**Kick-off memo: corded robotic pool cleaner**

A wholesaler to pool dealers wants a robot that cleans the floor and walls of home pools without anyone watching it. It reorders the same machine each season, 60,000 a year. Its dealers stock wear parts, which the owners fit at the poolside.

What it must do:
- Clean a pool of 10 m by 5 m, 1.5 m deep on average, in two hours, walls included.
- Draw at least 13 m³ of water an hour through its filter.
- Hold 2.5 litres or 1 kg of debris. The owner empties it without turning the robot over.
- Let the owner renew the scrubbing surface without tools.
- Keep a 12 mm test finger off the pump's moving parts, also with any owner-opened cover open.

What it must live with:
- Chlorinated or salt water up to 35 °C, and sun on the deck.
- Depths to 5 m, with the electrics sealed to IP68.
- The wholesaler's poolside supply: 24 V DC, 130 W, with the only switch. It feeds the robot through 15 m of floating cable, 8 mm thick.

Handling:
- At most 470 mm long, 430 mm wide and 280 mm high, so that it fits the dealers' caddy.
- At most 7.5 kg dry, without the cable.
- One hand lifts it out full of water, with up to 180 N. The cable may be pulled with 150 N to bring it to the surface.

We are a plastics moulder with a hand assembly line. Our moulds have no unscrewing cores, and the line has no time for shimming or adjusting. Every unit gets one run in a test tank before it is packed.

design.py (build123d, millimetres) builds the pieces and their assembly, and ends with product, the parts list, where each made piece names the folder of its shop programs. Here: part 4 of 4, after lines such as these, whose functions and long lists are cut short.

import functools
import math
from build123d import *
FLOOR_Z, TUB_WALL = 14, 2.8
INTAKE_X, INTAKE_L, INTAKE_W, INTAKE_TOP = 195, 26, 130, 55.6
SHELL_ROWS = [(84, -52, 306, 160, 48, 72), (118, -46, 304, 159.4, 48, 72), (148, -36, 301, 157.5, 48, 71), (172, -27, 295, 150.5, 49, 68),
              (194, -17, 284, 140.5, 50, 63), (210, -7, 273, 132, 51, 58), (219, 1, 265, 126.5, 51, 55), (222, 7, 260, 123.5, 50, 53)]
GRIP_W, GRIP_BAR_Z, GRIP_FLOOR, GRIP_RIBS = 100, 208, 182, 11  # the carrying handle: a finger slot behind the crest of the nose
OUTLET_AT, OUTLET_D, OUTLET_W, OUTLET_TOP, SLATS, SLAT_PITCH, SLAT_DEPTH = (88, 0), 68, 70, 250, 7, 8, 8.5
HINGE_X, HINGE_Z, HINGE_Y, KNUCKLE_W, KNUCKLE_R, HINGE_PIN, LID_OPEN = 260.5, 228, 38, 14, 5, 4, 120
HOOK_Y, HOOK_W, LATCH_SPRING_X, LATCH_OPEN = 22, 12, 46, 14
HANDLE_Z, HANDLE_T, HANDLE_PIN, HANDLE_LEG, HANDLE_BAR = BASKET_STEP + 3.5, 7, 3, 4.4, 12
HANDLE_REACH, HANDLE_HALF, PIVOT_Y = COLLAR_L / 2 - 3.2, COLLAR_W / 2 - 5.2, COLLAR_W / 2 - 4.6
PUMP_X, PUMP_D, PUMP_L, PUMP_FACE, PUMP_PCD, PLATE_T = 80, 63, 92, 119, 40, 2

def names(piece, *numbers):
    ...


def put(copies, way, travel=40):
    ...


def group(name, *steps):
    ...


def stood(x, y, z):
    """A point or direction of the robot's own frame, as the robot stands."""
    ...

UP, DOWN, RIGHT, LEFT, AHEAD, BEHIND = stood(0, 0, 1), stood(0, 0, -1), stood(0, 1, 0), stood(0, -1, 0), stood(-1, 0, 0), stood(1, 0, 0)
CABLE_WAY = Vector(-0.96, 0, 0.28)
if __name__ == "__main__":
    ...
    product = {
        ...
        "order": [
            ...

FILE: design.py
            {"put": ["Chassis-1"]},
            put("Intake skirt-1", DOWN), put("Drain flap-1", BEHIND, 80), put("Trim weight-1", UP, 170), put(names("Weight screw", 2), UP, 170), put(names("Basket spring", 2), UP, 170),
            {"put": ["@motor unit"], "path": [stood(0, -25, 0), stood(0, 0, 180)]}, put(names("Unit screw", 4), UP, 110),
            group("shell", {"put": ["Shell-1"]}, put("Nose float-1", DOWN, 140)),
            put("@shell", UP, 150), put(names("Shell screw", 4), DOWN, 190), put("Impeller-1", UP, 70), put("Impeller screw-1", UP, 70),
            group("clamp", {"put": ["Cable clamp-1"]}, put("Cable clamp-2", AHEAD), put("Clamp screw-1", BEHIND), put("Clamp screw-2", AHEAD)),
            put("@clamp", UP), put(names("Anchor screw", 2), UP), put("Cable plug-1", UP, 100),
            # The cable comes with float, grommet and top cover threaded on; its plug is passed down through the clamp's well, and plugged in through the bay beside it
            put("Top cover-1", UP), put(names("Top cover screw", 4), UP), put("Grommet-1", UP), put("Cable float-1", stood(*CABLE_WAY), 120),
            group("brush roller", {"put": ["Roller tube-1"]}, put("Brush adapter-1", RIGHT), put("Brush adapter-2", LEFT),
                  *(step for n, way, back in ((1, RIGHT, LEFT), (2, LEFT, RIGHT)) for step in (group(f"holder {n}", {"put": [f"Brush holder-{n}"]}, put(f"Brush bush-{n}", back)), put(f"@holder {n}", way)))),
            put("@brush roller", DOWN, 90), put(names("Holder screw", 1, 2), RIGHT), put(names("Holder screw", 3, 4), LEFT), {"put": ["Brush-1"], "in_place": "wound"},
            put("Brush pinion-1", RIGHT, 60), put("Brush screw-1", RIGHT, 70), put("Drive pinion-1", RIGHT), put("Pinion screw-1", RIGHT),
            group("cross tube", {"put": ["Roller tube-2"]}, put("Rear adapter-1", RIGHT), put("Steering adapter-1", LEFT)),
            put("@cross tube", BEHIND, 60),
            *(step for n, way, panel in ((1, RIGHT, "Right"), (2, LEFT, "Left")) for step in (
                put(f"Rear bush-{n}", way, 60), put(f"Front bush-{n}", way), put(f"{panel} side panel-1", way, 50), put(f"Front wheel-{n}", way), put(f"Track-{n}", way, 50), put(f"Rear wheel-{n}", way, 50),
                put(names("Retaining plate", n, n + 2), way), put(names("Wheel screw", n, n + 2), way), put([f"Wheel disc-{n}", f"Hub cap-{n}"], way))),
            group("basket", {"put": names("Long mesh", 2) + names("Short mesh", 2)}, put("Basket-1", DOWN, 180), put("Inlet flap-1", UP, 160), put("Flap strip-1", UP, 160), put(names("Flap screw", 3), UP, 170),
                  put("Basket handle-1", UP), put("Handle pin-1", RIGHT), put("Handle pin-2", LEFT)),
            put("@basket", UP, 210),
            group("lid", {"put": ["Lid liner-1"]}, put("Lid float-1", UP), put("Lid-1", UP), put(names("Liner screw", 4), DOWN)),
            put("@lid", UP), put("Hinge pin-1", RIGHT, 100), put("Hinge pin-2", LEFT, 100),
            put("Latch spring-1", UP), {"put": ["Latch-1"], "path": [stood(-2.5, 0, 0), stood(0, 0, 40)]}, put("Latch pin-1", RIGHT, 60), put("Latch pin-2", LEFT, 60),
        ],
        "show": [
            {"move": {"impeller": 720, "inlet flap": 50}, "seconds": 0.3},
            {"move": {"drive": 1080, "impeller": 4320}, "seconds": 2, "steady": True},
            {"move": {"drive": 0, "impeller": 7920}, "seconds": 2, "steady": True},
            {"move": {"latch": LATCH_OPEN, "inlet flap": 0}, "seconds": 0.3},
            {"move": {"lid": LID_OPEN}, "seconds": 0.8},
            {"move": {"handle": 90}, "seconds": 0.4},
            {"move": {"basket": 150}, "seconds": 0.8},
        ],
        "spec": {
            "grams": 6260, "volts": 24, "watts": 130, "ip": 68,
            "loads": [
                *({"on": copy, "newtons": 75, "way": UP} for copy in names("Cable clamp", 2)),  # the robot is drawn to the surface by its cable
                {"on": "Shell-1", "newtons": 180, "way": stood(-0.67, 0, 0.74), "at": stood(SHELL_ROWS[-1][1] + 2, 0, GRIP_BAR_Z)},  # and lifted out by its handle, full of water
                {"on": "Basket handle-1", "newtons": 45, "way": BEHIND, "at": stood(INTAKE_X + HANDLE_REACH - HANDLE_BAR, 0, HANDLE_Z)},  # a basket full of water, along the bail
                {"in": "Motor box-1", "bar": 0.5},  # 5 m of water, which presses from outside
            ],
            "flows": [{"of": "water", "bar": 0.05, "in": stood(INTAKE_X, 0, FLOOR_Z + 4), "out": stood(PUMP_X, 0, OUTLET_TOP - 12), "open": {"inlet flap": 60}}],
        },
    }
